**Background**

We are a survey company that builds and repairs its own field equipment. Our clients want temperature and salinity profiles of the open ocean over weeks, and a ship can't stay out that long. We need an underwater glider: a winged vehicle with no propeller, which travels by changing its buoyancy, and reports by satellite when it surfaces. We will build 30 a year. Our workshop turns, mills, welds, folds sheet, prints plastics, lays up composites and assembles electronics. Suppliers cast, forge, extrude, mould, cut gears and apply coatings.

**Goals**

- Dive to 1,000 m, sealed to IP68 at that depth.
- Cover 800 km on one set of batteries, at 0.25 m/s or more over the ground in still water.
- Pitch at least 25° nose-down and nose-up, and hold a heading.
- Carry a temperature and salinity probe, and 3 kg of client's instruments in dry space. The crew must reach those instruments without disturbing drives or batteries.
- Sense the sea bed before reaching it.
- Come back to the surface by itself if the main power fails at depth, even when fully heavy.

**Constraints**

- At most 3.1 m long with its aerial and 1.35 m wide, to lie on a small workboat's deck.
- At most 80 kg, for a light davit and two people.
- Sea water of 1,022 to 1,030 kg/m³. The crew adjusts ballast between areas without opening the hull.
- 24 V system, drawing no more than 110 W.
- Our deck box gives 24 V at up to 2 A and a serial line through one four-pin lead.
- On deck, any fin must survive 200 N sideways at its tip, and each wing 30 N upward at 350 mm from the centreline.
- Crews work with hand tools. Worn or bent outside parts must be replaceable without opening the pressure hull.

**Design reasoning**

**What the brief means in numbers**

At 1,000 m the sea presses with 10.1 MPa. The glider must weigh what it displaces, so every kilogram of hull comes off the batteries. 

**Keeping the sea out**

1. *Hull in bays.* The dry hull is 220 mm across: a flat stern cap, four cylindrical shells and a bow. One long tube would save joints, but its ribs would have to be cut deep inside a 1.5 m bore, and everything would come out to reach anything. Each joint has a 22 mm spigot with two O-rings. The sea closes the joints with 10.1 MPa × 38,000 mm² = 384 kN; the rods and the square tube inside only hold them on deck.

2. *Ribbed 6061-T6, 7 mm wall.* Hoop stress is 10.1 × 110 / 7 = 159 MPa, against a yield of 240. The longest shell has 450 mm between its seats. Without ribs it would buckle at about 17 MPa, too close once it is slightly out of round. Ribs about 75 mm apart make yield the limit, and some give depth for blind threads, so no wing screw pierces the hull.

3. *Flat stern cap, 38 mm.* A dome would be lighter, but the cap carries the steering unit, oil port and four electrical fittings, which need flat faces. Its centre bears 1.24 × 10.1 × (100/38)² = 87 MPa, and the rims of its ports more than twice that.

**Changing buoyancy**

4. *Gear pump and two bellows.* A piston of 60 mm would need a 325 mm stroke for the same oil, and its screw would carry 29 kN. Instead a pump moves oil between a bladder in the hull and one in the flooded stern. About 85 cm² over 55 mm gives 0.46 L each way from neutral, or 4.6 N.

5. *Pump drive.* The pump needs 0.19 ml × 10.1 MPa / 2π = 0.31 N m, about 0.5 with losses. A 90 W motor at 6,300 rpm through 6:1 gives roughly 0.65 N m and 200 ml/min, so a full change takes 4.6 minutes. A check valve holds the oil outside without power. For the return, a solenoid valve opens against 10.1 × 0.95 mm² = 9.6 N; it is rated at 15 N.

6. *Bladder at the stern.* At the surface it lifts the tail, and the aerial with it. The price is paid in pitch.

**Pitching and steering**

7. *The battery is the moving weight.* A separate weight of equal effect would take about 10 kg from the energy. Fourteen sticks weigh 9.1 kg, about 10.6 with their frame. Moved 50 mm, they give 5.2 N m. The stern bladder takes back about 2 N m: 4.6 N at 0.87 m, less 0.4 kg of oil shifted 0.5 m. With the centre of gravity ballasted 6 mm low, righting is about 4 N m, so pitch reaches roughly 38°.

8. *Pitch drive.* The pack slides on a 40 mm square tube, which stops it turning. It needs about 110 N on a steep slope; the drive is rated at 200 N. That takes 0.2 N m at the Tr12 × 2 screw, and a 20 W motor with 51:1 gives about 1.1. Speed is 4 mm/s. The screw's 3.3° lead holds without power, and paired angular contact bearings take its thrust.

9. *Rudder.* Rolling the battery would avoid a shaft seal, but needs a drive that travels with the pack and free turning room round it, and its sense reverses between dive and climb. A 6 W motor through 29:1 and a 30:1 worm gives about 2.4 N m for a 1.5 N m need. The sea pushes the 15 mm shaft in with 1.8 kN, which a double-row bearing takes.

10. *The fin's fuse.* With 200 N at the tip, in line with the rudder's axis, the shaft bends at 130 MPa and the stock's 12.6 mm tang at 180. The tang yields first, and is changed without opening a seal.

**Lift, ballast and coming home**

11. *Wings.* Flat 6 mm phenolic laminate, 1,200 mm span, 0.16 m² exposed. At 0.4 m/s they need a lift coefficient of only 0.3, so a moulded aerofoil isn't worth its tool.

12. *Ballast outside.* Stacks under the wing rails take 0 to 8 plates of 31.5 g in water each. From the normal three, that is −0.38 to +0.63 kg. Steel plates in the bow set the level; instruments replace them on the same studs.

13. *Drop weight.* About 0.95 kg of stainless steel, 8 N in water, outweighs the 4.6 N of a full dive. A burn wire holds it, fed by a separate 14.4 V battery.

**Power and wiring**

14. Twenty-eight sticks of lithium primary cells hold 14 × 11.7 V × (30 + 15) Ah = 7.4 kWh. Each string has its own fuse and diode. A main board over the pump and a fore board by the pitch drive share a CAN bus. The pack's lead rolls in a trough, and the bow's wires run through the square tube. A bow altimeter looks 26° ahead of straight down, so it faces the bottom in a dive. Probe and altimeter plug into sockets that stay sealed in the hull; with leads straight through the wall, each bent probe would mean opening it. The altimeter's head stands 6 mm proud, because its socket takes up 8 of the pocket's 9 mm, and a deeper pocket would thin the bow's wall.

**Making thirty a year**

- Shells, cap and rings: turned, then drilled or milled. No tooling.
- Valve plate, steering case, rails: milled from solid 6061-T6.
- Cradles, followers, weight guide: machined acetal, which slides dry or wet.
- Bladders: moulded nitrile. Folds this thin need a mould.
- Fairing, hatch, rudder: sintered nylon, sanded and painted. Curved ledges and holes cost no tool.
- Trim plates, tray, trough: laser-cut, folded where needed.
- Bought: motors, pump, valves, cells, sensors, bearings, seals, floats.

**Assembly and service**

1. Fit electrical fittings, outer bladder and steering unit to the cap.
2. Add the tray, pump unit and main board; evacuate and fill both sides of the oil circuit.
3. Add the buoyancy shell and ring, fixed battery, energy shell and plate, then the sensor shell and probe.
4. Fit the pitch unit, moving pack, attitude shell and bow ring.
5. Add trim plates or instruments, then the bow, held by one nose nut.
6. Fit stern frame, mast, fairing, drop weight, rudder and wings. Ballast in a tank.

**Check against the brief**

- *1,000 m, IP68:* to be tested. Walls have a factor of 1.5. The cap's port rims are the weak spot: an estimated 190 MPa in tension and 220 in compression, against 240. That leaves 9% on an estimate, and the walls' factor leaves out the rims of the holes through shells and bow. Before release both have to be worked out in detail, and the metal round them thickened where it falls short. 
- *0.25 m/s:* about 0.4 m/s with a drag coefficient of 0.5; to be tested.
- *800 km:* some 200 dives take 1.5 kWh of pumping. The rest allows 6 W throughout at 0.25 m/s; to be tested.
- *Pitch 25°, heading:* about 38° calculated, or 30° if levelling takes 8 mm of the pack's travel; both to be tested in water.
- *3 kg of instruments:* met, behind the nose nut. They use up practically all the bow plates, so the pack does the remaining levelling. No supply or data lead is provided for them.
- *Temperature and salinity probe, sea bed, satellite:* fitted; to be tested.
- *Return without main power:* met on force, 8 N against 4.6; release to be tested.
- *Size:* met, 2.78 m and 1.20 m.
- *80 kg:* met. The nominal mass is 65 kg; ballasted to neutral, the glider weighs the water it displaces, 68 L × 1.025 = 70 kg.
- *Water density:* met. About 68 L needs −0.20 to +0.34 kg.
- *110 W:* 4.5 A × 23.4 V = 105 W calculated, provided the pitch and rudder drives wait while the pump runs. The margin is thin; to be tested, and if the draw goes over, the pump must run slower.
- *Deck lead:* met, through a hatch to port: the socket has two pins for 24 V, fused at 2 A, and two for the serial line.
- *Deck loads:* met by calculation for the wings: 30 N × 224 mm bends the 6 mm laminate at its screws with about 6 MPa, and it bears some 100. Missed for the rudder, which stands the push only in line with its axis. The tang's margin is small on purpose. At the middle of the tip's chord, 57 mm aft of the axis, 200 N also puts 11 N m on the worm wheel, whose drive is meant for 3 at most; its teeth and the worm's small tail bearing may not stand that. Before release, a friction clutch must replace the pin that ties the wheel to the shaft and meets the stops; the model still has the pin. Slipping between the 1.5 N m of steering and the drive's 3, the clutch would let the fin swing out of the push, wherever on the tip that lands. Its spring has to find room in the 7 mm between the wheel's teeth and the gland, beside a stop that stays on the shaft, and its slip in grease has to be tried.
- *Outside repairs with hand tools:* met for wings, rudder, fairing, probe, altimeter and the mast, which is glued and changes together with its socket and floats. Missed for the steering unit, the hull's sockets and switch, and the outer bladder: their leads or the oil filling need the hull opened. Before release, the outer bladder needs its own fill coupling on the outside, which the model lacks; a place for it clear of the moving follower has to be worked out, and how it is bled with the hull shut has to be tried. For the steering unit, sockets and switch there is no cheap cure: will the buyer accept that they are changed in the workshop, with the hull open?
- *Service trade-off:* changing the fixed battery means taking off every bay ahead of it.

design.py (build123d, millimetres) builds the pieces and their assembly, and ends with product, the parts list, where each made piece names the folder of its shop programs. Its other words: bodies: what moves as one, the first standing still; joins: how the copies of a body hold; joints: a tree, each at 0 in the pose drawn; holds_by: the pair that keeps a setting, or hand, or load; stops: copies that meet at the end of a range; couples: gears, screws, belts and cables; order: each copy with the way it comes from, and how far; show: about six seconds of the product at work; comes_out: pulls right out; slings: cloth or cord fast to two bodies; yearly: how many are made in a year; spec: the ratings, loads, sizes and flows of such a product; drives: what moves each axis; tools: tool points with their payload; balances: it walks, flies, swims or balances; unit: two parts of one bought reducer or screw; harnesses: wires and cables with their ends, holds and runs, cut to length. Part 1 of 4:

FILE: design.py
"""Sea-Wing 1000 underwater glider.

Sizes are in the vehicle's own frame: station x from the tail toward the nose, y to port, z up from the hull's axis.
point() and way() turn them into the product's frame, in which the nose points along -y.
"""

import math
from typing import NamedTuple

from build123d import *


# ---------------------------------------------------------------- threads, holes and turned outlines


class Thread(NamedTuple):
    d: float
    pitch: float

    @property
    def core(self):
        return round(self.d - self.pitch, 1)

    @property
    def root(self):
        return round(self.d - 1.4 * self.pitch, 1)


class Cut(NamedTuple):
    """One diameter of a hole: drilled, flat-bottomed, reamed, bored, tapped or milled into a rim."""

    kind: str
    d: float
    depth: float
    pitch: float = 0


class Holes(NamedTuple):
    """Like holes in one face; the plane's normal points out of the piece."""

    face: Plane
    at: list
    cuts: list


class Turned(NamedTuple):
    """Outside and bore as (diameter, z) with z rising, and outside threads as (thread, tip, end)."""

    outside: list
    inside: list = []
    studs: list = []


def drilled(d, depth):
    return [Cut("drill", d, depth)]


def sunk(d, depth):
    return [Cut("flat", d, depth)]


def bored(d, depth):
    return [Cut("bore", d, depth)]


def reamed(d, depth, floor="drill", beyond=1):
    return [Cut(floor, d - 0.2, depth + beyond), Cut("ream", d, depth)]


def pinned(d, depth, beyond=1):
    """Reamed undersize, for a pressed dowel."""
    return [Cut("drill", d - 0.2, depth + beyond), Cut("ream", d - PIN_PRESS, depth)]


def tapped(thread, depth, core=None, floor="drill"):
    return [Cut(floor, thread.core, core or depth + 2 * thread.pitch), Cut("tap", thread.d, depth, thread.pitch)]


def coned(d, angle=90):
    """A countersink or lead-in, d across at the face."""
    return [Cut("cone", d, d / 2 / math.tan(math.radians(angle / 2)))]


def top(z):
    return Plane.XY.offset(z)


def under(z):
    """A face that looks down; its x runs against the piece's."""
    return Plane((0, 0, z), x_dir=(-1, 0, 0), z_dir=(0, 0, -1))


def side(normal, distance):
    """An upright face; its y is the piece's z."""
    return Plane(Vector(normal) * distance, x_dir=Vector(0, 0, 1).cross(Vector(normal)), z_dir=normal)


def flipped(*points):
    return [(-x, y) for x, y in points]


def paired(*points):
    return [(sign * x, y) for x, y in points for sign in (1, -1)]


def polar(radius, angle):
    return radius * math.cos(math.radians(angle)), radius * math.sin(math.radians(angle))


def bolt_circle(diameter, count, start=45, centre=(0, 0)):
    points = [polar(diameter / 2, start + 360 * k / count) for k in range(count)]
    return [(centre[0] + x, centre[1] + y) for x, y in points]


def land(d, z0, z1, low=0, high=0, grooves=()):
    """One diameter from z0 to z1, with chamfers at its ends (negative in a bore) and grooves (root, z, width)."""
    start = [(d - 2 * low, z0), (d, z0 + abs(low))] if low else [(d, z0)]
    end = [(d, z1 - abs(high)), (d - 2 * high, z1)] if high else [(d, z1)]
    return start + [p for root, z, w in grooves for p in ((d, z), (root, z), (root, z + w), (d, z + w))] + end


def backward(outline, about):
    return [(d, about - z) for d, z in reversed(outline)]


def shifted(outline, by):
    return [(d, z + by) for d, z in outline]


# ---------------------------------------------------------------- standard sizes

M3, M4, M5, M6, M8 = Thread(3, 0.5), Thread(4, 0.7), Thread(5, 0.8), Thread(6, 1), Thread(8, 1.25)
M8X1, M10X1, M12X1 = Thread(8, 1), Thread(10, 1), Thread(12, 1)
M12, M16, M20, M24 = (Thread(d, 1.5) for d in (12, 16, 20, 24))
CAP_HEADS = {3: (5.5, 2.5), 4: (7, 3), 5: (8.5, 4), 6: (10, 5), 8: (13, 6)}  # ISO 4762: head, key
BUTTON_HEADS = {3: (5.7, 1.65, 2), 5: (9.5, 2.75, 3)}  # ISO 7380: head, height, key
SUNK_HEADS = {3: (6.7, 2), 5: (11.2, 3), 8: (17.9, 5)}  # ISO 10642: head, key
WASHER_T, NUT_T, NUT_COLLAR = 1.6, 6.8, 2.4  # ISO 7089 and ISO 7040, M8
BEARING_6000, BEARING_7000 = (10, 15.1, 26, 8), (10, 17, 26, 8)  # bore, inner ring, outside, width
BEARING_3002, BEARING_625 = (15, 20.4, 32, 13), (5, 8.5, 16, 5)
EDGE, PLAY, END_FLOAT, BOARD_T = 0.5, 0.05, 0.1, 1.6
PIN_PRESS, RING_PRESS = 0.02, 0.01  # interference of dowels and of bearing rings
CORD, GLAND_DEPTH, GLAND_W = 1.5, 1.15, 2  # small O-rings and their grooves
PORT_CORD, PORT_DEPTH, PORT_W = 2, 1.5, 2.7  # face seals and their grooves
FLANGE_D, FLANGE_T, FLANGE_SEAL = 22, 3, 14  # hull plugs and penetrators carry their ring in a closed groove, and seal on a plain face


def seal_seat(thread):
    """An oil port's counterbore: the ring lies round a plain neck, and the oil presses it outward."""
    return sunk(thread.d + 5.2, PORT_DEPTH)


def seal_grooves(bore, places):
    return [(bore - 2 * GLAND_DEPTH, z - GLAND_W / 2, GLAND_W) for z in places]


# ---------------------------------------------------------------- pressure hull

HULL_D, LENGTH = 220, 2100
HULL_R = HULL_D / 2
CAP_X, CAP_T, CAP_RIM, CAP_STEP = 374, 38, 26, 11  # wet face of the stern cap; at 1000 m the rims of its ports bear 190 MPa in tension
RING_T, BUOYANCY_L, ENERGY_L, SENSOR_L, ATTITUDE_L = 10, 430, 267, 248, 500  # bay lengths
DRY_X, BUOYANCY_X = CAP_X + CAP_T, CAP_X + CAP_RIM
ENERGY_X = BUOYANCY_X + BUOYANCY_L + RING_T
SENSOR_X = ENERGY_X + ENERGY_L
ATTITUDE_X = SENSOR_X + SENSOR_L + RING_T
BOW_X = ATTITUDE_X + ATTITUDE_L + RING_T
BOW_L = LENGTH - BOW_X
BUOYANCY_RING_X, ATTITUDE_RING_X, BOW_RING_X = ENERGY_X - RING_T, ATTITUDE_X - RING_T, BOW_X - RING_T

WALL, RIB_D, RIB_W, BOSS_RIB_D, BOSS_RIB_W = 7, 194, 10, 190, 12  # 160 MPa hoop stress at 1000 m
SEAT_D, SEAT_L, SPIGOT_D, SPIGOT_L, RING_BORE = 200, 25, 199.9, 22, 184  # 200 H8/e8
HULL_CORD, HULL_GROOVE_D, HULL_GROOVE_W, HULL_SEALS = 3.53, 194.5, 4.8, (7, 15)  # ISO 3601-2 grooves
SPIGOT = land(SPIGOT_D, 0, SPIGOT_L - 2, grooves=[(HULL_GROOVE_D, z - HULL_GROOVE_W / 2, HULL_GROOVE_W) for z in HULL_SEALS])
SPIGOT += [(SPIGOT_D - 1.4, SPIGOT_L)]
SEAT = [(SEAT_D + 2, 0), (SEAT_D, 3), (SEAT_D, SEAT_L)]
CLOCK_AT, CLOCK_PIN_L, SHELL_PIN_L, SHELL_PIN_IN = (0, -105), 20, 12, 7  # a dowel clocks every joint of the hull
CLOCK_HOLE, CLOCK_SEAT = drilled(3.2, 7), pinned(3, SHELL_PIN_IN)
PRY_AT, PRY_SLOT = paired((HULL_R, 0)), [Cut("notch", 12, 2)]  # two levers part a joint against the 850 N of its seals
ROD_CIRCLE, INNER_ROD = 160, 32  # tie rods; their nuts go to 3 N m over the running torque
OUTER_RODS = bolt_circle(ROD_CIRCLE, 4)
INNER_RODS = paired((INNER_ROD, INNER_ROD), (INNER_ROD, -INNER_ROD))
PLATE_T = 8  # energy plate and frame plate
PLATE_X = SENSOR_X - SPIGOT_L - 1 - PLATE_T

RAIL_X, RAIL_PITCH, RAIL_SCREW_Z = 1002, 36, -11  # wing rail under the root
RAIL_SCREWS = [RAIL_PITCH * (k - 1.5) for k in range(4)]
SADDLE_SCREWS = [RAIL_X + RAIL_SCREWS[0], RAIL_X + RAIL_SCREWS[-1]]
STEM_X, STEM_D, STEM_RIM_D = 1120, 12, 16  # the CTD's socket; its rim takes the sea's push of 1.1 kN
WET_PLUG_D, WET_PLUG_L = 7, 16  # CTD and altimeter plug into sockets that stay in the hull
VENT_X, VENT_SINK, VENT_RIB_W = 1765, 1.5, 26


def ribbed(*lands):
    """A shell's bore: the thin wall, with chamfered roots, runs from each seat or rib to the next."""
    outline, bore = list(lands[0]), HULL_D - 2 * WALL
    for following in lands[1:]:
        outline += land(bore, outline[-1][1], following[0][1], 1, 1) + following
    return outline


def rib(z, d=RIB_D, width=RIB_W):
    return land(d, z - width / 2, z + width / 2)


def ribs(z0, z1, count):
    return [rib(round(z0 + (z1 - z0) * (k + 1) / (count + 1))) for k in range(count)]


def skin(length):
    return land(HULL_D, 0, length, EDGE, EDGE)


BUOYANCY_SHELL = Turned(skin(BUOYANCY_L), ribbed(SEAT, *ribs(SEAT_L, BUOYANCY_L - SEAT_L, 4), backward(SEAT, BUOYANCY_L)))
BUOYANCY_SHELL_PIN = Holes(top(BUOYANCY_L), [CLOCK_AT], CLOCK_HOLE)

WING_RIBS = [RAIL_X + x - ENERGY_X for x in RAIL_SCREWS]
PLATE_SEAT = land(BOSS_RIB_D, WING_RIBS[-1] - BOSS_RIB_W / 2, PLATE_X - ENERGY_X) + [(SEAT_D, PLATE_X - ENERGY_X)]
ENERGY_SHELL = Turned(
    skin(ENERGY_L),
    ribbed(SEAT, *[rib(z, BOSS_RIB_D, BOSS_RIB_W) for z in WING_RIBS[:-1]], PLATE_SEAT + backward(SEAT[:2], ENERGY_L)),
)
AFT_PIN = Holes(under(0), [CLOCK_AT], CLOCK_HOLE)
ENERGY_SHELL_PIN = Holes(top(ENERGY_L), [CLOCK_AT], CLOCK_HOLE)
RAIL_THREADS = [
    Holes(side((sign, 0, 0), HULL_R), [(sign * RAIL_SCREW_Z, z) for z in WING_RIBS], tapped(M6, 11.1, 12.7, "flat"))
    for sign in (1, -1)
]
CROWN = side((0, 1, 0), HULL_R)
SADDLE_THREADS = Holes(CROWN, [(0, x - ENERGY_X) for x in SADDLE_SCREWS], tapped(M5, 10, 12, "flat"))

SENSOR_LAND = 28
SENSOR_SHELL = Turned(
    backward(SPIGOT, 0) + skin(SENSOR_L),
    ribbed(land(RING_BORE, -SPIGOT_L, SENSOR_LAND, -EDGE), *ribs(SENSOR_LAND, SENSOR_L - SEAT_L, 1), backward(SEAT, SENSOR_L)),
)
SENSOR_SHELL_PIN = Holes(top(SENSOR_L), [CLOCK_AT], CLOCK_HOLE)
SENSOR_DOWEL, SENSOR_PRY = Holes(under(0), [CLOCK_AT], CLOCK_SEAT), Holes(under(0), PRY_AT, PRY_SLOT)
STEM_BORE = Holes(CROWN, [(0, STEM_X - SENSOR_X)], reamed(STEM_D, 20) + coned(STEM_D + 1.6))

ATTITUDE_SHELL = Turned(
    skin(ATTITUDE_L),
    ribbed(SEAT, *ribs(SEAT_L, VENT_X - ATTITUDE_X, 4), rib(VENT_X - ATTITUDE_X, width=VENT_RIB_W), backward(SEAT, ATTITUDE_L)),
)
ATTITUDE_SHELL_PIN = Holes(top(ATTITUDE_L), [CLOCK_AT], CLOCK_HOLE)
VENT_PORT = Holes(CROWN, [(0, VENT_X - ATTITUDE_X)], tapped(M12, 17) + sunk(FLANGE_D + 1, VENT_SINK))

BOW_CONE, BOW_FLOOR, BOW_FLOOR_D = 120, BOW_L - 38, 54  # the wall thickens toward the nose
NOSE_D, NOSE_SEAT, NOSE_BARREL, NOSE_BARREL_L, NOSE_SEALS = 36, BOW_L - 8, 18, 26, (-12, -6)  # nose nut, at 5 N m
ALTIMETER_TILT, ALTIMETER_D, ALTIMETER_H, ALTIMETER_SEAL = 26, 32, 9, 20  # looks straight down in a dive
ALTIMETER_STEM, ALTIMETER_BASE, ALTIMETER_HEAD, ALTIMETER_GRIP = 24, 8, 7, 4  # the head stands 6 proud of its pocket
ALTIMETER_SCREWS = paired((12, 0))
ALTIMETER_THREADS = Holes(top(ALTIMETER_BASE), ALTIMETER_SCREWS, tapped(M3, 4.5, 5.3, "flat"))  # blind, over the seal's groove


def bow_station(d, wall=0):
    """Where the bow's ellipse, or the one that lies a wall inside it, has this diameter."""
    return (BOW_L - wall) * math.sqrt(1 - (d / (HULL_D - 2 * wall)) ** 2)


def bow_diameter(z, wall=0):
    return (HULL_D - 2 * wall) * math.sqrt(1 - (z / (BOW_L - wall)) ** 2)


BOW_TIP_D = NOSE_D + 2
BOW_TIP = bow_station(BOW_TIP_D)
BOW_MOUTH = SEAT[:2] + [(SEAT_D, bow_station(SEAT_D, WALL))]
BOW_THROAT = [(bow_diameter(BOW_CONE, WALL), BOW_CONE), (BOW_FLOOR_D, BOW_FLOOR)]
BOW_THROAT += land(NOSE_BARREL, BOW_FLOOR, NOSE_SEAT, 0, -1) + land(NOSE_D, NOSE_SEAT, BOW_TIP)
ALTIMETER_R = HULL_R / math.hypot(1, math.tan(math.radians(ALTIMETER_TILT)) * BOW_L / HULL_R)
ALTIMETER_FACE = Plane((0, -ALTIMETER_R, bow_station(2 * ALTIMETER_R)), x_dir=(1, 0, 0), z_dir=(0, *polar(1, 180 - ALTIMETER_TILT)))
ALTIMETER_PORT = Holes(ALTIMETER_FACE, [(0, 0)], tapped(M16, 26) + sunk(ALTIMETER_D + 1, ALTIMETER_H))
BOW_SLOPE = math.degrees(math.atan2((BOW_THROAT[0][0] - BOW_FLOOR_D) / 2, BOW_FLOOR - BOW_CONE))
BOW_SUMP = Plane((0, -BOW_THROAT[0][0] / 2, BOW_CONE), x_dir=(1, 0, 0), z_dir=(0, *polar(1, -BOW_SLOPE)))  # the hull's lowest place in a dive
NOSE_H, NOSE_RIM = BOW_L - NOSE_SEAT, 4.4
NOSE_NUT = Turned(
    land(NOSE_BARREL - PLAY, -NOSE_BARREL_L, 0, 1, grooves=seal_grooves(NOSE_BARREL, NOSE_SEALS)) + land(NOSE_D - 0.3, 0, NOSE_RIM, EDGE)
)
NOSE_THREAD = Holes(under(-NOSE_BARREL_L), [(0, 0)], tapped(M8, 20) + coned(10))
NOSE_KEY = Holes(top(NOSE_H), paired((11, 0)), sunk(4, 5.5))

FAIRING_WALL, TAPER_X, TAIL_X, TAIL_D = 3, 340, 6, 44
STERN_CAP = Turned(
    land(HULL_D - 2 * FAIRING_WALL - 0.8, 0, CAP_STEP, 1) + land(HULL_D, CAP_STEP, CAP_RIM, EDGE, EDGE) + shifted(SPIGOT, CAP_RIM),
    [(0, CAP_T)] + land(RING_BORE, CAP_T, CAP_RIM + SPIGOT_L, 1, -EDGE),
)
RING = Turned(
    backward(SPIGOT, 0) + skin(RING_T) + shifted(SPIGOT, RING_T),
    land(RING_BORE, -SPIGOT_L, 0, -EDGE, 1) + [(0, 0), (0, RING_T)] + land(RING_BORE, RING_T, RING_T + SPIGOT_L, 1, -EDGE),
)
TOP_WINDOW = (0, 79, 58, 18, 0)  # slots: y, z, length, width, angle
SIDE_WINDOWS = [(y, 0, 74, 28, 90) for y in (71, -71)]
RING_WINDOWS = [TOP_WINDOW, *SIDE_WINDOWS, (0, -64, 60, 36, 0)]
DRAIN_WINDOW = (0, -83, 44, 20, 0)  # lets bilge water run to the leak sensor at whichever end is low
PLATE_WINDOWS = [TOP_WINDOW, DRAIN_WINDOW, *SIDE_WINDOWS]  # the energy plate's solid middle carries the pull from inner to outer rods


def tie_rod(length, aft_thread, fore_thread):
    return Turned(land(M8.d, 0, length, 0.9, 0.9), studs=[(M8, 0, aft_thread), (M8, length, length - fore_thread)])


ROD_END, GUIDE_ROD_IN = 13, 12  # a rod's end beyond the plate that its nut bears on
GUIDE_ROD = tie_rod(GUIDE_ROD_IN + ENERGY_X - DRY_X + ROD_END, GUIDE_ROD_IN + 1, 18)
ENERGY_ROD = tie_rod(PLATE_X + PLATE_T + ROD_END - BUOYANCY_RING_X, RING_T + 1, 40)
SENSOR_ROD = tie_rod(ATTITUDE_X + ROD_END - PLATE_X, PLATE_T + 1, 18)
SPACER_D, SPACER_L, YOKE_T, YOKE_W = 14, 25, 10, 22
SPACER = Turned(land(SPACER_D, 0, SPACER_L, EDGE, EDGE), land(8.5, 0, SPACER_L))
YOKE_X, YOKE_SPAN = BOW_X + SPACER_L, 2 * math.hypot(INNER_ROD, INNER_ROD)
YOKE_HOLES = [Holes(top(YOKE_T), paired((YOKE_SPAN / 2, 0)), drilled(9, YOKE_T + 1)), Holes(top(YOKE_T), [(0, 0)], tapped(M8, YOKE_T + 3))]
BOW_ROD = tie_rod(NOSE_SEAT - NOSE_BARREL_L + 15 - SPACER_L, YOKE_T + 1, 20)
TRIM_R, TRIM_TOP, TRIM_T, TRIM_COUNT = 90, -45, 8, 9  # plates in the bow level the glider; the weights under the wing rails make it neutral
TRIM_SHIM_T, TRIM_SHIM_COUNT = 2, 3  # they level it to within 3 mm of the pack's travel
TRIM_X, TRIM_STUD_L, TRIM_STUDS = BOW_X + NUT_T, 130, OUTER_RODS[2:]  # the studs stay on the bow ring, and plates or payload go on from the front
TRIM_SHIM_X = TRIM_X + TRIM_COUNT * TRIM_T
TRIM_FORE = TRIM_SHIM_X + TRIM_SHIM_COUNT * TRIM_SHIM_T
PAYLOAD_AT = (BOW_X + 55, 0, -45)  # the lower half of the dry bow

# ---------------------------------------------------------------- batteries and pitch drive

TRAVEL, PACK_X = 50, ATTITUDE_X + ATTITUDE_L / 2
TUBE, TUBE_WALL, TUBE_R, TUBE_SINK = 40, 3, 4, 3
TUBE_SEAT_R, TUBE_PLAY = TUBE_R - 0.5, 0.4
TUBE_SHIFT = TUBE_PLAY / 2 - PLAY  # the tube lies on the floor of its seats, and the pack on the tube
TUBE_X, TUBE_L = ATTITUDE_X - TUBE_SINK, ATTITUDE_L + 2 * TUBE_SINK - 1  # 1 short, so that the fore nut draws the bay together, at 15 N m
PLUG_L, PLUG_STUB, PLUG_D, PLUG_BORE, PLUG_PIN = 28, 21, 45, 12, (11, 14)
TUBE_PLUG = Turned(
    land(M20.d, -PLUG_STUB, -3, 1.1) + land(M20.root, -3, 0) + land(PLUG_D, 0, PLUG_L, EDGE, 1),
    land(PLUG_BORE, -PLUG_STUB, PLUG_L, -1, -1),
    [(M20, -PLUG_STUB, -3)],
)
PLUG_PINS = Holes(side((0, 1, 0), TUBE / 2 - TUBE_WALL), paired(PLUG_PIN), pinned(5, TUBE - 2 * TUBE_WALL + 1))
TUBE_PINS = Holes(side((0, 1, 0), TUBE / 2), paired(PLUG_PIN, (PLUG_PIN[0], TUBE_L - PLUG_PIN[1])), reamed(5, TUBE + 1))

CELL_D, DD_CELL, D_CELL, CELLS, CELL_PIN, CELL_PIN_L = 34.2, 113, 61.5, 3, 1.2, 10.5  # largest IEC R20 size, three cells to a stick
PAD_D, PAD_BORE, PAD_T, PAD_ROOM = CELL_D + 0.3, 5, 4, 3  # a foam pad behind each stick takes up its length
CELL_CIRCLE, CELL_STEP = 75, 28  # the top places are empty, which keeps the weight low
CELL_PITCH = 2 * CELL_CIRCLE * math.sin(math.radians(CELL_STEP / 2))


def cell(k, inner=False):
    return polar(CELL_CIRCLE - inner * CELL_PITCH, k * CELL_STEP - 90)


STRINGS = [(cell(k), cell(k, True)) for k in (-3, 0, 3)] + [(cell(a), cell(b)) for a, b in ((-4, -5), (-1, -2), (1, 2), (4, 5))]
STICKS = [at for string in STRINGS for at in string]
CRADLE_D, CRADLE_T, CRADLE_FLOOR, CHANNEL_W, CHANNEL_Z = 188, 13, 5, 64, 63
PACK_L, BATTERY_L = (CELLS * length + PAD_ROOM + 2 * CRADLE_FLOOR for length in (DD_CELL, D_CELL))
PACK_AFT, PACK_FORE = PACK_X - PACK_L / 2, PACK_X + PACK_L / 2
BATTERY_AFT = ENERGY_X + SPACER_L
BATTERY_FORE = BATTERY_AFT + BATTERY_L
END_ROOM = PACK_AFT - TRAVEL - ATTITUDE_X
# A switch has tripped by the end of the travel; 0.5 on the rods meet the buffers, and 2 on the cradle's rim stops on the ring's spigot, 1 short of the switch.
BUFFER_D, BUFFER_H, BUFFER_GAP, SWITCH_GAP = 16, 8, 0.5, 3
# Shouldered rods in the pack and tubes in the fixed battery space the cradles, so that the nuts, at 2 N m, load no cell.
STRUT_D, STRUT_WALL, STRUT_SEAT = 14, 2.5, 10
STRUT_STUD = STRUT_SEAT + END_ROOM - BUFFER_H - BUFFER_GAP
PACK_ROD_L, BATTERY_TUBE_L = PACK_L - 2 * STRUT_SEAT, BATTERY_L - 2 * STRUT_SEAT
PACK_ROD = Turned(
    land(M8.d, -STRUT_STUD, 0, 0.9) + land(STRUT_D, 0, PACK_ROD_L, 0.3, 0.3) + land(M8.d, PACK_ROD_L, PACK_ROD_L + STRUT_STUD, 0, 0.9),
    studs=[(M8, -STRUT_STUD, 2 - STRUT_SEAT), (M8, PACK_ROD_L + STRUT_STUD, PACK_ROD_L + STRUT_SEAT - 2)],
)
LINK_W, LINK_T, LEAD_HOLE = 8, 1, 1.4
FUSE_BOARD_D, FUSE_SOCKET = 180, (17, 75)
TROUGH_W, TROUGH_H, TROUGH_T, TROUGH_TIE = 54, 16, 1, 48

SCREW_Z, SCREW_D, SCREW_LEAD, SCREW_L = 46, 12, 2, 150  # Tr12 x 2, DIN 103
LEAD_NUT_D, LEAD_NUT_L, LEAD_FLANGE_D, LEAD_FLANGE_T, LEAD_NUT_CIRCLE = 18, 20, 33, 5, 26
LEAD_NUT_SCREWS = bolt_circle(LEAD_NUT_CIRCLE, 4, centre=(0, SCREW_Z))
POT_AT, SWITCH_AT = paired((46, 21))
POT_D, POT_L, POT_NOSE, POT_ROD_IN = 15, 150, 10, 8
TARGET_D, TARGET_H, TARGET_L = 16, 2.7, 12  # DIN 921 head in mild steel, larger than the 12 x 12 target of IEC 60947-5-2
SWITCH_L, SWITCH_OUT = 50, END_ROOM - TARGET_H - SWITCH_GAP
CRADLE_FACE = top(CRADLE_T)
CELL_POCKETS = Holes(CRADLE_FACE, STICKS, drilled(3, CRADLE_T + 0.3) + sunk(PAD_D, CRADLE_T - CRADLE_FLOOR))
STRUT_POCKETS = Holes(CRADLE_FACE, INNER_RODS, sunk(STRUT_D + 0.3, CRADLE_T - STRUT_SEAT))
CRADLE_HOLES = [
    Holes(CRADLE_FACE, INNER_RODS, drilled(8.5, CRADLE_T + 1)),
    Holes(CRADLE_FACE, [(0, SCREW_Z)], drilled(LEAD_NUT_D + 0.5, CRADLE_T + 1)),
    Holes(CRADLE_FACE, LEAD_NUT_SCREWS, tapped(M3, CRADLE_T + 1)),
    Holes(CRADLE_FACE, [POT_AT], tapped(M4, CRADLE_T + 1.5)),
    Holes(CRADLE_FACE, [SWITCH_AT], tapped(M5, CRADLE_T + 2)),
]
TROUGH_THREAD = Holes(side((0, 1, 0), CHANNEL_Z), [(0, CRADLE_T / 2)], tapped(M3, 9))

# One motor bell and one coupling serve both the pitch drive and the pump.
GEARHEAD_D, GEARHEAD_PILOT, GEARHEAD_CIRCLE, SHAFT_D, SHAFT_FLAT, SHAFT_L = 36, 22, 28, 8, 3.5, 20
BELL_D, BELL_BORE, BELL_L, BELL_WALL, BELL_CIRCLE = 52, 35, 40, 4, 44
COUPLING_D, COUPLING_L, COUPLING_AT, COUPLING_SCREWS = 18, 24, 10, (5, 19)
BELL = Turned(land(BELL_D, 0, BELL_L, EDGE, EDGE), land(GEARHEAD_PILOT, 0, BELL_WALL, -EDGE) + land(BELL_BORE, BELL_WALL, BELL_L, 0, -EDGE))
BELL_HOLES = [
    Holes(under(0), bolt_circle(GEARHEAD_CIRCLE, 4, 0), drilled(3.4, BELL_WALL + 1)),
    Holes(under(0), bolt_circle(BELL_CIRCLE, 4), drilled(4.5, BELL_L + 1)),
]
BELL_KEYHOLES = Holes(side((1, 0, 0), BELL_D / 2), [(0, COUPLING_AT + z) for z in COUPLING_SCREWS], drilled(8, 11))
COUPLING = Turned(land(COUPLING_D, 0, COUPLING_L, EDGE, EDGE), land(SHAFT_D, 0, COUPLING_L, -EDGE, -EDGE))
COUPLING_THREADS = Holes(side((1, 0, 0), COUPLING_D / 2), [(0, z) for z in COUPLING_SCREWS], tapped(M4, 7.5))
BLOCK_L, BLOCK_PILOT, BLOCK_SEAT, CLIP_T, CLIP_GROOVE = 21, 32, 23, 1.2, 27.2  # DIN 472 groove for a 26 bore
BLOCK_X = ATTITUDE_RING_X - BLOCK_L
PAIR_AT = BLOCK_SEAT - 2 * BEARING_7000[3]
BEARING_BLOCK = Turned(
    land(BELL_BORE - PLAY, -2, 0, EDGE) + land(BELL_D, 0, BLOCK_L, EDGE, EDGE) + land(BLOCK_PILOT - PLAY, BLOCK_L, BLOCK_L + 6, 0, EDGE),
    land(BEARING_7000[2], -2, BLOCK_SEAT, -EDGE, grooves=[(CLIP_GROOVE, PAIR_AT - 1.3, 1.3)]) + land(22, BLOCK_SEAT, BLOCK_L + 6),
)
BLOCK_HOLES = Holes(under(0), bolt_circle(BELL_CIRCLE, 4), drilled(4.5, BLOCK_L + 1))
PITCH_MOTOR_X, PITCH_GEARHEAD_L, PITCH_MOTOR_L = BLOCK_X - BELL_L, 42, 114

FORE_BOARD, FORE_BOARD_Z, FORE_POST_L, BOARD_INSET = (96, 52), -50, 10, 5
FORE_BOARD_X = ATTITUDE_RING_X - FORE_POST_L


def corner_holes(size):
    x, y = size[0] / 2 - BOARD_INSET, size[1] / 2 - BOARD_INSET
    return paired((x, y), (x, -y))


FORE_HOLES = corner_holes(FORE_BOARD)
FORE_POSTS = [(y, FORE_BOARD_Z + z) for y, z in FORE_HOLES]
RING_FACE, TIE_POST = top(RING_T), (18, 66.5)
RING_HOLES = [
    Holes(RING_FACE, [(0, 0)], drilled(M20.d + 0.5, RING_T + 1)),
    Holes(RING_FACE, OUTER_RODS, drilled(9, RING_T + 1)),
    Holes(RING_FACE, INNER_RODS, tapped(M8, RING_T + 3)),
    Holes(RING_FACE, [POT_AT, SWITCH_AT], tapped(M12X1, RING_T + 2)),
    Holes(RING_FACE, [(0, SCREW_Z)], bored(BLOCK_PILOT, RING_T + 1)),
    Holes(RING_FACE, bolt_circle(BELL_CIRCLE, 4, centre=(0, SCREW_Z)), tapped(M4, RING_T + 1.5)),
    Holes(RING_FACE, FORE_POSTS + [TIE_POST], tapped(M3, RING_T + 1, RING_T + 1.8)),
]
RING_PIN = Holes(RING_FACE, [CLOCK_AT], pinned(3, RING_T + 1))
RING_PRY = [Holes(face, PRY_AT, PRY_SLOT) for face in (RING_FACE, under(0))]
COMPASS, COMPASS_Z, FOOT_L, FOOT_T = (33, 31, 13), -60, 9, 2
COMPASS_POST_L = 80  # keeps the compass 100 from the cells, their board and the pitch motor
COMPASS_X = PLATE_X + PLATE_T + COMPASS_POST_L


def feet(size):
    """The screw holes of a boxed unit."""
    return paired((size[0] / 2 + FOOT_L / 2, 0))


ENERGY_PLATE = Turned(land(SEAT_D - 0.4, 0, PLATE_T, 1, 1))
PLATE_HOLES = [
    Holes(top(PLATE_T), INNER_RODS, drilled(9, PLATE_T + 1)),
    Holes(top(PLATE_T), OUTER_RODS, tapped(M8, PLATE_T + 3)),
    Holes(top(PLATE_T), [(y, COMPASS_Z) for y, _ in feet(COMPASS)], tapped(M3, PLATE_T + 1)),
]

# ---------------------------------------------------------------- buoyancy unit

OIL_STROKE = 55  # each way: 0.46 litres
CUFF_D, CUFF_L, BLADDER_D, BLADDER_WALL, FOLDS, FOLD_PITCH = 94, 11, 118, 1.5, 7, 12
# Each cuff, 3.5 thick, is stretched over a bead onto its seat. The clamp bears on rubber alone and squeezes it by 0.8; the cuff can't pass between clamp and bead.
CUFF_BORE, CUFF_SEAT, CUFF_GAP, BEAD_W, BAND_D, BAND_W = 90, 91, 1, 3, 96.4, 7
BEAD_H = (CUFF_D - CUFF_SEAT) / 2
BAND_AT, CUFF_RIB_W, CUFF_RIB_H = 4.8, 2, 2.5  # from the last fold; a rib beside the bead keeps the clamp on the seat
CUFF_RIB = [(0, BAND_AT - CUFF_RIB_W), (CUFF_RIB_H, BAND_AT - CUFF_RIB_W), (CUFF_RIB_H, BAND_AT), (0, BAND_AT)]
BASE_T, BASE_STEM, FOLLOWER_T, EAR_D, EAR_LAND, OIL_BORE = 12, 11, 11, 20, 3, 6
EYE_FLOAT = 2.5  # a follower's second eye is a slot, longer than wide by so much
SEAT_SEAL_D = 12  # an emptied bladder's follower lies flat on the base, and shuts the port on this ring, so that the oil in the folds stays at sea pressure
FOLLOWER_AT = BASE_T + FOLDS * FOLD_PITCH + CUFF_L  # from the face that carries the bladder, at half stroke
BAND_PLACES = BASE_T - BAND_AT - BAND_W / 2, FOLLOWER_AT - CUFF_L + BAND_AT + BAND_W / 2
FOLLOWER_NOSE = FOLLOWER_AT - BASE_T - OIL_STROKE
BLADDER_ROOM = FOLLOWER_AT + FOLLOWER_T + OIL_STROKE
FOLLOWER_D, FOLLOWER_NOSE_D, FOLLOWER_WALL = 104, 86, 4
BLADDER_BASE = Turned(
    land(M12.d, -BASE_STEM, -4, 1.1) + land(M12.root, -4, -PORT_DEPTH) + land(M12.d, -PORT_DEPTH, 0)
    + land(CUFF_SEAT, 0, BASE_T - BEAD_W, EDGE) + land(CUFF_D, BASE_T - BEAD_W, BASE_T, 0.3, BEAD_H),
    land(OIL_BORE, -BASE_STEM, BASE_T),
    [(M12, -BASE_STEM, -4)],
)
BASE_KEY = Holes(top(BASE_T), paired((25, 0)), sunk(5, 5))  # for a pin spanner, before the bladder goes on
FILTER_AT, FILTER_D, FILTER_T = 16, 10.2, 4.9
BASE_PORT = tapped(M12, 13.5, FILTER_AT, "flat") + seal_seat(M12)

VALVE_T, VALVE_HALF, VALVE_TOP, VALVE_BOTTOM = 36, 72, 16, -84
VALVE_FORE = BUOYANCY_RING_X - BLADDER_ROOM
VALVE_X = VALVE_FORE - VALVE_T
VALVE_OUTLINE = [(VALVE_HALF, VALVE_TOP), (VALVE_HALF, -43), (42, -50), (42, VALVE_BOTTOM)]
OIL_Z, PUMP_Z, PUMP_PORTS, SIDE_LEVEL, NOSE_LEVEL = -30, -62, 8, 13, 27
RELIEF_AT, CHECK_AT, SOLENOID_AT, OIL_POT_AT = (0, OIL_Z), (-23, OIL_Z), (-50, OIL_Z), (61, OIL_Z)
VALVE_NOSE, VALVE_NOSE_L, VALVE_LIFT, COIL_L = 8, 23.5, 1.5, 48
VALVE_STUD, VALVE_CHAMBER, VALVE_SEAL = 8.5, 18, 21.2  # depths of a cartridge's thread, of its side chamber and of the ring on its nose
SEA_PORT, VALVE_WINDOW = (-37, -8), (31, -19, 40, 36, 0)
PUMP_W, PUMP_L, PUMP_GEARHEAD_L, PUMP_MOTOR_L = 40, 32, 28, 99
PUMP_X = VALVE_X - PUMP_L
PUMP_MOTOR_X = PUMP_X - BELL_L
PUMP_SCREWS = bolt_circle(BELL_CIRCLE, 4, centre=(0, PUMP_Z))
STERN_RODS = paired((65, 6), (33, -73))
TRAY_SCREW_Y = 20
STUD_PORT = tapped(M10X1, 10, 12)  # ISO 9974-1
CARTRIDGES = [RELIEF_AT, CHECK_AT, SOLENOID_AT]
VALVE_AFT_HOLES = [
    Holes(
        under(0),
        flipped(*CARTRIDGES),
        tapped(M12X1, VALVE_STUD + 1.5, VALVE_CHAMBER, "flat") + seal_seat(M12X1) + reamed(VALVE_NOSE, NOSE_LEVEL + 3, "flat"),
    ),
    Holes(under(VALVE_CHAMBER), flipped(*CARTRIDGES), coned(VALVE_NOSE + 1.2, 60)),
    Holes(under(0), flipped(SEA_PORT), STUD_PORT),
    Holes(under(0), [(0, PUMP_Z + PUMP_PORTS)], sunk(4, SIDE_LEVEL) + sunk(9, GLAND_DEPTH)),
    Holes(under(0), [(0, PUMP_Z - PUMP_PORTS)], drilled(4, NOSE_LEVEL) + sunk(9, GLAND_DEPTH)),
    Holes(under(0), PUMP_SCREWS, tapped(M4, 10)),
    Holes(under(0), STERN_RODS, drilled(6.6, VALVE_T + 1)),
    Holes(under(0), flipped(OIL_POT_AT), tapped(M12X1, 12, VALVE_T + 1)),
]
VALVE_FORE_HOLES = [Holes(top(VALVE_T), [(0, 0)], BASE_PORT + drilled(5, VALVE_T - SIDE_LEVEL))]
GALLERY_MOUTH = tapped(M8X1, 9, 10.5)
# Inner bladder to the pump's inlet and the relief valve's outlet.
TANK_GALLERY = Holes(side((0, 1, 0), VALVE_TOP), [(0, SIDE_LEVEL)], drilled(OIL_BORE, VALVE_TOP - PUMP_Z - PUMP_PORTS + 3) + GALLERY_MOUTH)
# The pump's outlet to the noses of all three valves.
PUMP_GALLERY = Holes(side((0, -1, 0), -VALVE_BOTTOM), [(0, NOSE_LEVEL)], drilled(OIL_BORE, OIL_Z - VALVE_BOTTOM - 2) + GALLERY_MOUTH)
NOSE_GALLERY = Holes(side((-1, 0, 0), VALVE_HALF), [(-OIL_Z, NOSE_LEVEL)], drilled(OIL_BORE, VALVE_HALF - 2) + GALLERY_MOUTH)
# Check valve and solenoid valve to the pipe and the outer bladder.
SEA_GALLERY = Holes(side((-1, 0, 0), VALVE_HALF), [(-OIL_Z, SIDE_LEVEL)], drilled(OIL_BORE, VALVE_HALF + CHECK_AT[0]) + GALLERY_MOUTH)
RISER_GALLERY = Holes(side((0, 1, 0), VALVE_TOP), [(-SEA_PORT[0], SIDE_LEVEL)], drilled(5, VALVE_TOP - OIL_Z) + GALLERY_MOUTH)
TRAY_THREADS = Holes(side((0, 1, 0), VALVE_TOP), paired((TRAY_SCREW_Y, SIDE_LEVEL)), tapped(M4, 10))
FILL_GALLERIES, PLUGGED_GALLERIES = [TANK_GALLERY, RISER_GALLERY], [PUMP_GALLERY, NOSE_GALLERY, SEA_GALLERY]
VALVE_EDGE_HOLES = [*FILL_GALLERIES, *PLUGGED_GALLERIES, TRAY_THREADS]
PIPE_D, PIPE_WALL, PIPE_R, PIPE_ANGLE, PIPE_FIRST = 6, 1, 18, 45, 60
FITTING_L, FITTING_GRIP, FITTING_STUD = 23, 14, 8  # ISO 8434-1 cutting-ring fittings, 6 L, 315 bar
LONG_FITTING_L = 74  # its hexagon and nut stand behind the solenoid's coil, where spanners reach them from starboard
PIPE_X, PIPE_OFFSET = DRY_X + FITTING_L - FITTING_GRIP, math.dist(SEA_PORT, (0, OIL_Z))
PIPE_L, PIPE_ROLL = VALVE_X - LONG_FITTING_L + FITTING_GRIP - PIPE_X, math.degrees(math.atan2(OIL_Z - SEA_PORT[1], -SEA_PORT[0]))
PILLAR_D, PILLAR_STUD = 10, 11


def pillar(length):
    outside = land(M6.d, -PILLAR_STUD, -2, 0.7) + land(M6.root, -2, 0) + land(PILLAR_D, 0, length, EDGE, EDGE)
    return Turned(outside, studs=[(M6, -PILLAR_STUD, -2)]), Holes(top(length), [(0, 0)], tapped(M6, 16))


STERN_ROD, STERN_ROD_THREAD = pillar(VALVE_X - DRY_X)
FRAME_ROD, FRAME_ROD_THREAD = pillar(BLADDER_ROOM)

TRAY_T, TRAY_W, TRAY_NECK, TRAY_NECK_L, TRAY_FLANGE, TRAY_SCREW_H = 2, 108, 56, 14, 19, 13
TRAY_L, TRAY_TONGUE = VALVE_X + 2 * SIDE_LEVEL - DRY_X, 23
TRAY_TOP = VALVE_TOP + TRAY_T
MAIN_BOARD, MAIN_BOARD_X, STANDOFF_L = (140, 100), 552, 8
MODEM, MODEM_AT = (45, 45, 16), (458, 20)
RESERVE, RESERVE_AT = (60, 54, 17), (552, 12)
RESISTOR, RESISTOR_AT = (21, 25, 12), (448, -39)
RESISTOR_SCREWS = [(RESISTOR_AT[0] + x, RESISTOR_AT[1]) for x, _ in feet(RESISTOR)]
MAIN_HOLES = corner_holes(MAIN_BOARD) + [(0, y) for _, y in corner_holes(MAIN_BOARD)[::2]]
MAIN_POSTS = [(MAIN_BOARD_X + x, y) for x, y in MAIN_HOLES]
BOX_SCREWS = [(at[0] + x, at[1]) for size, at in ((MODEM, MODEM_AT), (RESERVE, RESERVE_AT)) for x, _ in feet(size)]

# ---------------------------------------------------------------- steering unit, about the rudder's axis

RUDDER_X, RUDDER_SWING, RUDDER_STOP = 310, 40, 42
MODULE, WHEEL_TEETH, WORM_D, WORM_L, PRESSURE_ANGLE, BACKLASH = 1, 30, 12, 18, 20, 0.1
WORM_LEAD, LEAD_ANGLE = math.pi * MODULE, math.degrees(math.atan(MODULE / WORM_D))
WHEEL_D = MODULE * WHEEL_TEETH / math.cos(math.radians(LEAD_ANGLE))
WORM_AT = WORM_Y, WORM_Z = 21.1, 60
CASE_AFT, CASE_FORE, CASE_SIDES, CASE_BOTTOM, CASE_TOP = -28, CAP_X - RUDDER_X, (-27, 43), 31, 82
EAR_T, EAR_W, CASE_BORE, FOOT_Z, HALL_Z, HALL_D, HALL_H, WIRE_Z = 10, 16, 36, 41, 35, 20, 5, 40.5
CASE_SCREWS = [(y, z) for y in (CASE_SIDES[0] - 10, CASE_SIDES[1] + 10) for z in (42, 72)]
WHEEL_W, WHEEL_BORE, WHEEL_HUB, GLAND_Z, WHEEL_PIN_Z, STOP_R = 8, 17, 23, 72, 67.5, 13.5
WHEEL_Z = WORM_Z - WHEEL_W / 2
GLAND_D, GLAND_FLANGE, GLAND_TOP, GLAND_SEAL, SHAFT_SEALS = 54, 87, 89, 78, (82.5, 86.5)
GLAND_SCREWS = bolt_circle(45, 6, 0)
# 200 N at the fin's tip bends the shaft with 130 MPa and the stock's tang with 180: the tang gives first, and is renewed without opening a seal.
# The foot bearing takes the sea's thrust, 1.8 kN at 1000 m, at a quarter of its static rating; a bush in the gland takes the side load.
RUDDER_SHAFT_D, SHAFT_TOP, STOCK_Z, STOCK_SCREW_Z, STOCK_D = 15, 105, 90, 101, 24
TANG_D, TANG_TOP, TANG_PIN_Z, TANG_PIN_L = 13, 176, 160, 18
SHAFT_END_D, SHAFT_TAPER = 13, (95, 97.5)  # the full diameter enters the stock; the seals pass clear of the cross hole, and ride up the taper
BUSH_D, BUSH_L, BUSH_FLANGE_D, BUSH_FLANGE_T = 17, 8, 23, 1  # ISO 3547-1 flanged bush
HUB_TOP, WHEEL_PIN_L, STOP_PIN_L, STOP_PIN_IN = GLAND_Z - BUSH_FLANGE_T - 0.3, 28, 14, 7
SLEEVE_AFT, SLEEVE_FORE, SLEEVE_WALL, SLEEVE_D, NECK_D = 40, 102, 3, 34, 32
SLEEVE_SEALS, NECK_SEALS, SLEEVE_SCREW = (44, 49), (70, 75), 59
COLLAR_D, COLLAR_AFT = 37, 54  # the set screw enters this wider mouth, which the seals pass with 1.1 to spare before a cone leads them in
LEAD_IN_D, LEAD_IN_ANGLE = 36, 60
LEAD_IN_L = (LEAD_IN_D - SLEEVE_D) / 2 / math.tan(math.radians(LEAD_IN_ANGLE / 2))
WORM_TAIL, WORM_BEARING, WORM_END, WORM_SCREW = -20, 78, 97, 93.5
SERVO_D, SERVO_L, SERVO_SHAFT, SERVO_PILOT, SERVO_SCREWS = 25, 52, 4, 7, paired((8.5, 0))
WIRE_SEAL_D, WIRE_CORD, WIRE_GROOVE_W, WIRE_GROOVE_DEPTH = 8, 2.5, 3.4, 1.85  # 0.65 of squeeze, of which the dished cap takes 0.07
SHIM = (12, 15.8, 1)  # behind the worm's tail bearing, picked to leave the end float

CASE_TOP_HOLES = [
    Holes(
        top(CASE_TOP),
        [(0, 0)],
        bored(CASE_BORE, CASE_TOP - WHEEL_Z + 2)
        + bored(BEARING_3002[2], CASE_TOP - FOOT_Z)
        + sunk(24, CASE_TOP - FOOT_Z + 1)
        + sunk(HALL_D, CASE_TOP - HALL_Z)
        + coned(CASE_BORE + 1.6),
    ),
    Holes(top(CASE_TOP), GLAND_SCREWS, tapped(M3, 6.5)),
]
LEAD_NOTCH = Holes(top(CASE_TOP), [(HALL_D / 2 + 1.5, 0)], sunk(8, CASE_TOP - HALL_Z))  # the angle sensor's lead goes down this, from the pocket's rim to the wire hole
SLEEVE_THREAD = Holes(under(CASE_BOTTOM), flipped((SLEEVE_SCREW, WORM_Y)), tapped(M4, 12))
CASE_FACE = side((1, 0, 0), CASE_FORE)
WORM_DEPTH = CASE_FORE - WORM_TAIL + END_FLOAT + SHIM[2]
CASE_FORE_HOLES = [
    Holes(
        CASE_FACE,
        [WORM_AT],
        bored(COLLAR_D, CASE_FORE - COLLAR_AFT)
        + bored(SLEEVE_D, CASE_FORE - SLEEVE_AFT)
        + sunk(17, WORM_DEPTH - SHIM[2] - BEARING_625[3])
        + sunk(BEARING_625[2] - 0.1, WORM_DEPTH)
        + [Cut("ream", BEARING_625[2], WORM_DEPTH - EDGE)]
        + coned(COLLAR_D + 1),
    ),
    Holes(CASE_FACE, [(0, WIRE_Z)], drilled(5, CASE_FORE - 8)),
    Holes(CASE_FACE, CASE_SCREWS, drilled(5.5, EAR_T + 1)),
]
GLAND_SEAT = GLAND_Z + BUSH_L + 0.3
GLAND = Turned(
    land(CASE_BORE - PLAY, GLAND_Z, CASE_TOP, EDGE, grooves=seal_grooves(CASE_BORE, [GLAND_SEAL]))
    + land(GLAND_D, CASE_TOP, GLAND_FLANGE, EDGE, EDGE)
    + land(STOCK_D, GLAND_FLANGE, GLAND_TOP, 0, EDGE),
    land(BUSH_D, GLAND_Z, GLAND_SEAT, -EDGE)
    + land(RUDDER_SHAFT_D + 0.1, GLAND_SEAT, GLAND_TOP, grooves=[(RUDDER_SHAFT_D + 2.4, z - GLAND_W / 2, GLAND_W) for z in SHAFT_SEALS]),
)
STOP_PINS = paired(polar(STOP_R, RUDDER_STOP + math.degrees(math.asin(3 / STOP_R)) - 90))
GLAND_HOLES = [Holes(under(CASE_TOP), GLAND_SCREWS, drilled(3.4, 6)), Holes(under(GLAND_Z), STOP_PINS, pinned(3, STOP_PIN_IN))]
RUDDER_SHAFT = Turned(
    land(RUDDER_SHAFT_D + RING_PRESS, FOOT_Z, FOOT_Z + BEARING_3002[3], EDGE)
    + land(20, FOOT_Z + BEARING_3002[3], WHEEL_Z)
    + land(WHEEL_BORE - 0.02, WHEEL_Z, HUB_TOP - EDGE, 0, EDGE)
    + land(RUDDER_SHAFT_D - PLAY, HUB_TOP - EDGE, SHAFT_TAPER[0])
    + land(SHAFT_END_D - PLAY, SHAFT_TAPER[1], SHAFT_TOP, 0, EDGE)
)
MAGNET_SEAT = Holes(under(FOOT_Z), [(0, 0)], sunk(6.1, 2.5))
WHEEL_PIN = Holes(side((0, -1, 0), WHEEL_HUB / 2), [(0, WHEEL_PIN_Z)], reamed(3, WHEEL_HUB + 1))
SHAFT_PIN = Holes(side((0, -1, 0), WHEEL_BORE / 2), [(0, WHEEL_PIN_Z)], pinned(3, WHEEL_BORE + 1))
SHAFT_THREAD = Holes(side((0, 1, 0), SHAFT_END_D / 2), [(0, STOCK_SCREW_Z)], tapped(M4, SHAFT_END_D + 2))
WHEEL_BLANK = Turned(
    land(WHEEL_D + 2 * MODULE, WHEEL_Z, WHEEL_Z + WHEEL_W) + land(WHEEL_HUB, WHEEL_Z + WHEEL_W, HUB_TOP, 0, EDGE),
    land(WHEEL_BORE, WHEEL_Z, HUB_TOP, -EDGE),
)
WORM_BLANK = Turned(
    land(BEARING_625[0], WORM_TAIL, WORM_TAIL + BEARING_625[3], EDGE)
    + land(8, WORM_TAIL + BEARING_625[3], -WORM_L / 2)
    + land(WORM_D + 2 * MODULE, -WORM_L / 2, WORM_L / 2)
    + land(9, WORM_L / 2, WORM_L / 2 + 6)
    + land(13, WORM_L / 2 + 6, WORM_BEARING)
    + land(BEARING_6000[0] + RING_PRESS, WORM_BEARING, WORM_BEARING + BEARING_6000[3])
    + land(BEARING_6000[0] - PLAY, WORM_BEARING + BEARING_6000[3] + 0.3, WORM_END, 0, EDGE)
)
WORM_SOCKET = Holes(top(WORM_END), [(0, 0)], reamed(SERVO_SHAFT, 8) + coned(SERVO_SHAFT + 0.8))
WORM_THREAD = Holes(side((0, 1, 0), BEARING_6000[0] / 2), [(0, WORM_SCREW)], tapped(M3, 4.5, 5.3))
SLEEVE = Turned(
    land(SLEEVE_D - PLAY, SLEEVE_AFT, COLLAR_AFT + EDGE, 1, grooves=seal_grooves(SLEEVE_D, SLEEVE_SEALS))
    + land(COLLAR_D - PLAY, COLLAR_AFT + EDGE, CASE_FORE, EDGE)
    + land(NECK_D - PLAY, CASE_FORE, SLEEVE_FORE, 0, 1, seal_grooves(NECK_D, NECK_SEALS)),
    land(BEARING_6000[2], SLEEVE_AFT, WORM_BEARING + BEARING_6000[3], -EDGE)
    + land(23.5, WORM_BEARING + BEARING_6000[3], SLEEVE_FORE - SLEEVE_WALL)
    + land(SERVO_PILOT, SLEEVE_FORE - SLEEVE_WALL, SLEEVE_FORE),
)
SLEEVE_HOLES = [
    Holes(top(SLEEVE_FORE), SERVO_SCREWS, drilled(3.4, SLEEVE_WALL + 1)),
    Holes(side((0, 1, 0), NECK_D / 2), [(0, WORM_SCREW)], drilled(6, 6)),
]
SLEEVE_DIMPLE = Holes(side((0, -1, 0), COLLAR_D / 2), [(0, SLEEVE_SCREW)], sunk(5, 1.5))

# ---------------------------------------------------------------- stern

FRAME_X, FRAME_D = CAP_X - BLADDER_ROOM - PLATE_T, 176
FRAME_PLATE = Turned(land(FRAME_D, 0, PLATE_T, EDGE, EDGE))
FRAME_RODS = paired((70, OIL_Z)) + [(56, 22), (-69, 40)]  # the upper port rod stands inboard of the service plug
FRAME_WINDOWS = [(0, 50, 76, 28, 0), (52, -4, 54, 26, 0), (-55, 8, 50, 34, 0), (0, -64, 64, 24, 0)]
CAP_PORTS = COAX_AT, POWER_AT, RELEASE_AT, SERVICE_AT = (-82, 4), (82, 4), (-58, 20), (74, 38)
ANODE_AT, DEPTH_AT, DEPTH_L = (52, -78), (-55, -38), 28
PENETRATOR_L, LEAK_Z, LEAK_D, LEAK_H = 24, -83, 14, 4
LEAK_BED, LEAK_SOCKET = 0.25, (6, 4.5, 6)  # the bow's sensor is bedded in epoxy, and has a JST PH socket
CAP_WET_HOLES = [
    Holes(under(0), [(0, OIL_Z)], BASE_PORT),
    Holes(under(0), flipped(*CAP_PORTS), tapped(M12, 19, CAP_T + 1)),
    Holes(under(0), flipped(DEPTH_AT), drilled(3, CAP_T - 10)),
    Holes(under(0), flipped(WORM_AT), bored(NECK_D, CAP_T + 1) + coned(NECK_D + 1.2)),
    Holes(under(0), [(0, WIRE_Z)], drilled(5, CAP_T + 1)),
    Holes(under(0), flipped(*CASE_SCREWS), tapped(M5, 12)),
    Holes(under(0), flipped(*FRAME_RODS, ANODE_AT), tapped(M6, 13)),
]
CAP_DRY_HOLES = [
    Holes(top(CAP_T), [(0, OIL_Z), DEPTH_AT], STUD_PORT),
    Holes(top(CAP_T), [(0, OIL_Z)], drilled(OIL_BORE, CAP_T - FILTER_AT + 1)),
    Holes(top(CAP_T), OUTER_RODS, tapped(M8, 14)),
    Holes(top(CAP_T), STERN_RODS, tapped(M6, 13)),
    Holes(top(CAP_T), paired((TRAY_SCREW_Y, VALVE_TOP + TRAY_SCREW_H)), tapped(M4, 10)),
]
CAP_DOWEL, CAP_PRY = Holes(top(CAP_RIM), [CLOCK_AT], CLOCK_SEAT), Holes(top(CAP_RIM), PRY_AT, PRY_SLOT)
FAIRING_PIN = Holes(side((0, -1, 0), HULL_R - FAIRING_WALL), [(0, CAP_STEP / 2)], pinned(3, 9.5, beyond=0))

SOCKET_D, SOCKET_SINK, SOCKET_FLOOR, TAIL_NUT_L, TAIL_NUT_D, TAIL_NUT_FLATS = M24.d, 1, 45, 24, 30, 36
SOCKET_L = FRAME_X - TAIL_X + TAIL_NUT_L
MAST_D, MAST_WALL, MAST_IN, MAST_END = 16, 2, 70, -520
AERIAL_D, AERIAL_L, AERIAL_IN = 22, 160, 25  # passes through the tail nut
COAX_SLOT = (55, 36, 8)  # from the frame plate, length, width
FLOAT_X, FLOAT_BORE, LARGE_FLOAT, SMALL_FLOAT = 78, SOCKET_D + 0.4, (105, 44), (70, 36)  # they meet at FLOAT_X, and lift the tail by 3 N
FRAME_FLOAT, FRAME_FLOAT_Z = (100, 44, 78), 54  # over the bladder; its 2 N carry the midship ballast
SOCKET = Turned(
    land(SOCKET_D, -SOCKET_SINK, SOCKET_L, 0.3, 1.1),
    land(14, SOCKET_FLOOR, SOCKET_L - MAST_IN) + land(MAST_D + 0.3, SOCKET_L - MAST_IN, SOCKET_L),
    [(M24, SOCKET_L, SOCKET_L - TAIL_NUT_L - 4)],
)
SOCKET_THREAD = Holes(under(-SOCKET_SINK), [(0, 0)], tapped(M8, 16))
SOCKET_PINS = paired((8.5, 0))  # two dowels hold the socket against the tail nut, to 30 N m
SOCKET_DOWELS, SOCKET_DOWEL_L = Holes(under(-SOCKET_SINK), SOCKET_PINS, CLOCK_SEAT), 10
MAST_L, MAST_BORE = FRAME_X - SOCKET_L + MAST_IN - MAST_END, MAST_D - 2 * MAST_WALL
MAST_VENT = Holes(side((0, 1, 0), MAST_D / 2), [(0, AERIAL_IN + 5)], drilled(3, MAST_D + 1))  # the mast floods and traps no air
MAST_MOUTH = Holes(under(0), [(0, 0)], drilled(MAST_BORE, 1) + coned(MAST_BORE + 2 * EDGE))  # leads the antenna's spigot in
TAIL_NUT = Turned([(TAIL_D, 0), (TAIL_D, 1), (TAIL_NUT_D, TAIL_NUT_L)])
TAIL_NUT_THREAD = Holes(top(TAIL_NUT_L), [(0, 0)], tapped(M24, TAIL_NUT_L + 3))
TAIL_LOCK_AT = 9  # the tail nut goes on greased, at 5 N m, and a nylon-tipped set screw locks it
TAIL_LOCK = Holes(side((-1, 0, 0), TAIL_NUT_FLATS / 2), [(0, TAIL_LOCK_AT)], tapped(M4, 8))

WEIGHT_X, WEIGHT_D, WEIGHT_H, WEIGHT_TOP, LINK_L, WEIGHT_SINK = 158, 60, 48, -29, 22, 20  # 1 kg
GUIDE_W, GUIDE_ROOF, GUIDE_DEPTH, GUIDE_LAND, DROP = 70, 7, 53, 5, 70  # after its drop the weight is clear of the fairing
GUIDE_SLANT, DROP_HOLE = 15, 72  # the guide's mouth follows the fairing, so that the weight is led out in a dive or a climb
GUIDE_MOUTH = Plane((FRAME_X - WEIGHT_X, 0, -GUIDE_DEPTH), x_dir=(-1, 0, 0), z_dir=(0, 0, -1)).rotated((0, GUIDE_SLANT, 0))
GUIDE_SCREWS = paired((28, -36))
# The weight's slot wets the burn wire, and keys the link to the weight and the weight to two pins in the guide, so that the screw twists no wire.
WEIGHT_SLOT, WEIGHT_GAP, BURN_BLOCK, KEY_PIN, KEY_PINS = 8.4, 0.5, (20, 8.2, 12), (8, 12), paired((23, 0))
# A shoulder screw seats on the link. The spring under its head draws the weight into the guide's cone with 60 N, so that the wire is only pulled, at 76 MPa
SHOULDER_D, SHOULDER_L, SHOULDER_STUD, WEIGHT_SLOT_L = 6, 20, 8, LINK_L + WEIGHT_GAP
SPRING_WIRE, SPRING_D, SPRING_FREE, SPRING_L = 1.4, 9.4, 18.5, LINK_L + SHOULDER_L + WEIGHT_SINK - WEIGHT_H
GUIDE_CONE = Turned([(WEIGHT_D, -GUIDE_LAND), (WEIGHT_D - 2 * GUIDE_LAND, 0)])
WEIGHT = Turned(
    land(WEIGHT_D, -WEIGHT_H, -WEIGHT_GAP, 3, GUIDE_LAND - WEIGHT_GAP),
    land(11, -WEIGHT_H, WEIGHT_SINK - WEIGHT_H) + land(SHOULDER_D + 0.5, WEIGHT_SINK - WEIGHT_H, -10) + land(14, -10, -WEIGHT_GAP),
)
GUIDE_POCKET = Holes(under(-GUIDE_DEPTH), [(0, 0)], sunk(WEIGHT_D - 2 * GUIDE_LAND, GUIDE_DEPTH) + sunk(WEIGHT_D + 2.5, GUIDE_DEPTH - GUIDE_LAND))
KEY_HOLES = Holes(top(GUIDE_ROOF), KEY_PINS, reamed(KEY_PIN[0] - 0.05, GUIDE_ROOF + 3))
RELEASE_THREAD = Holes(under(0), [(0, 0)], tapped(M12, GUIDE_ROOF + 3))
GUIDE_THREADS = Holes(side((1, 0, 0), FRAME_X - WEIGHT_X), [(y, z - WEIGHT_TOP) for y, z in GUIDE_SCREWS], tapped(M5, 14))
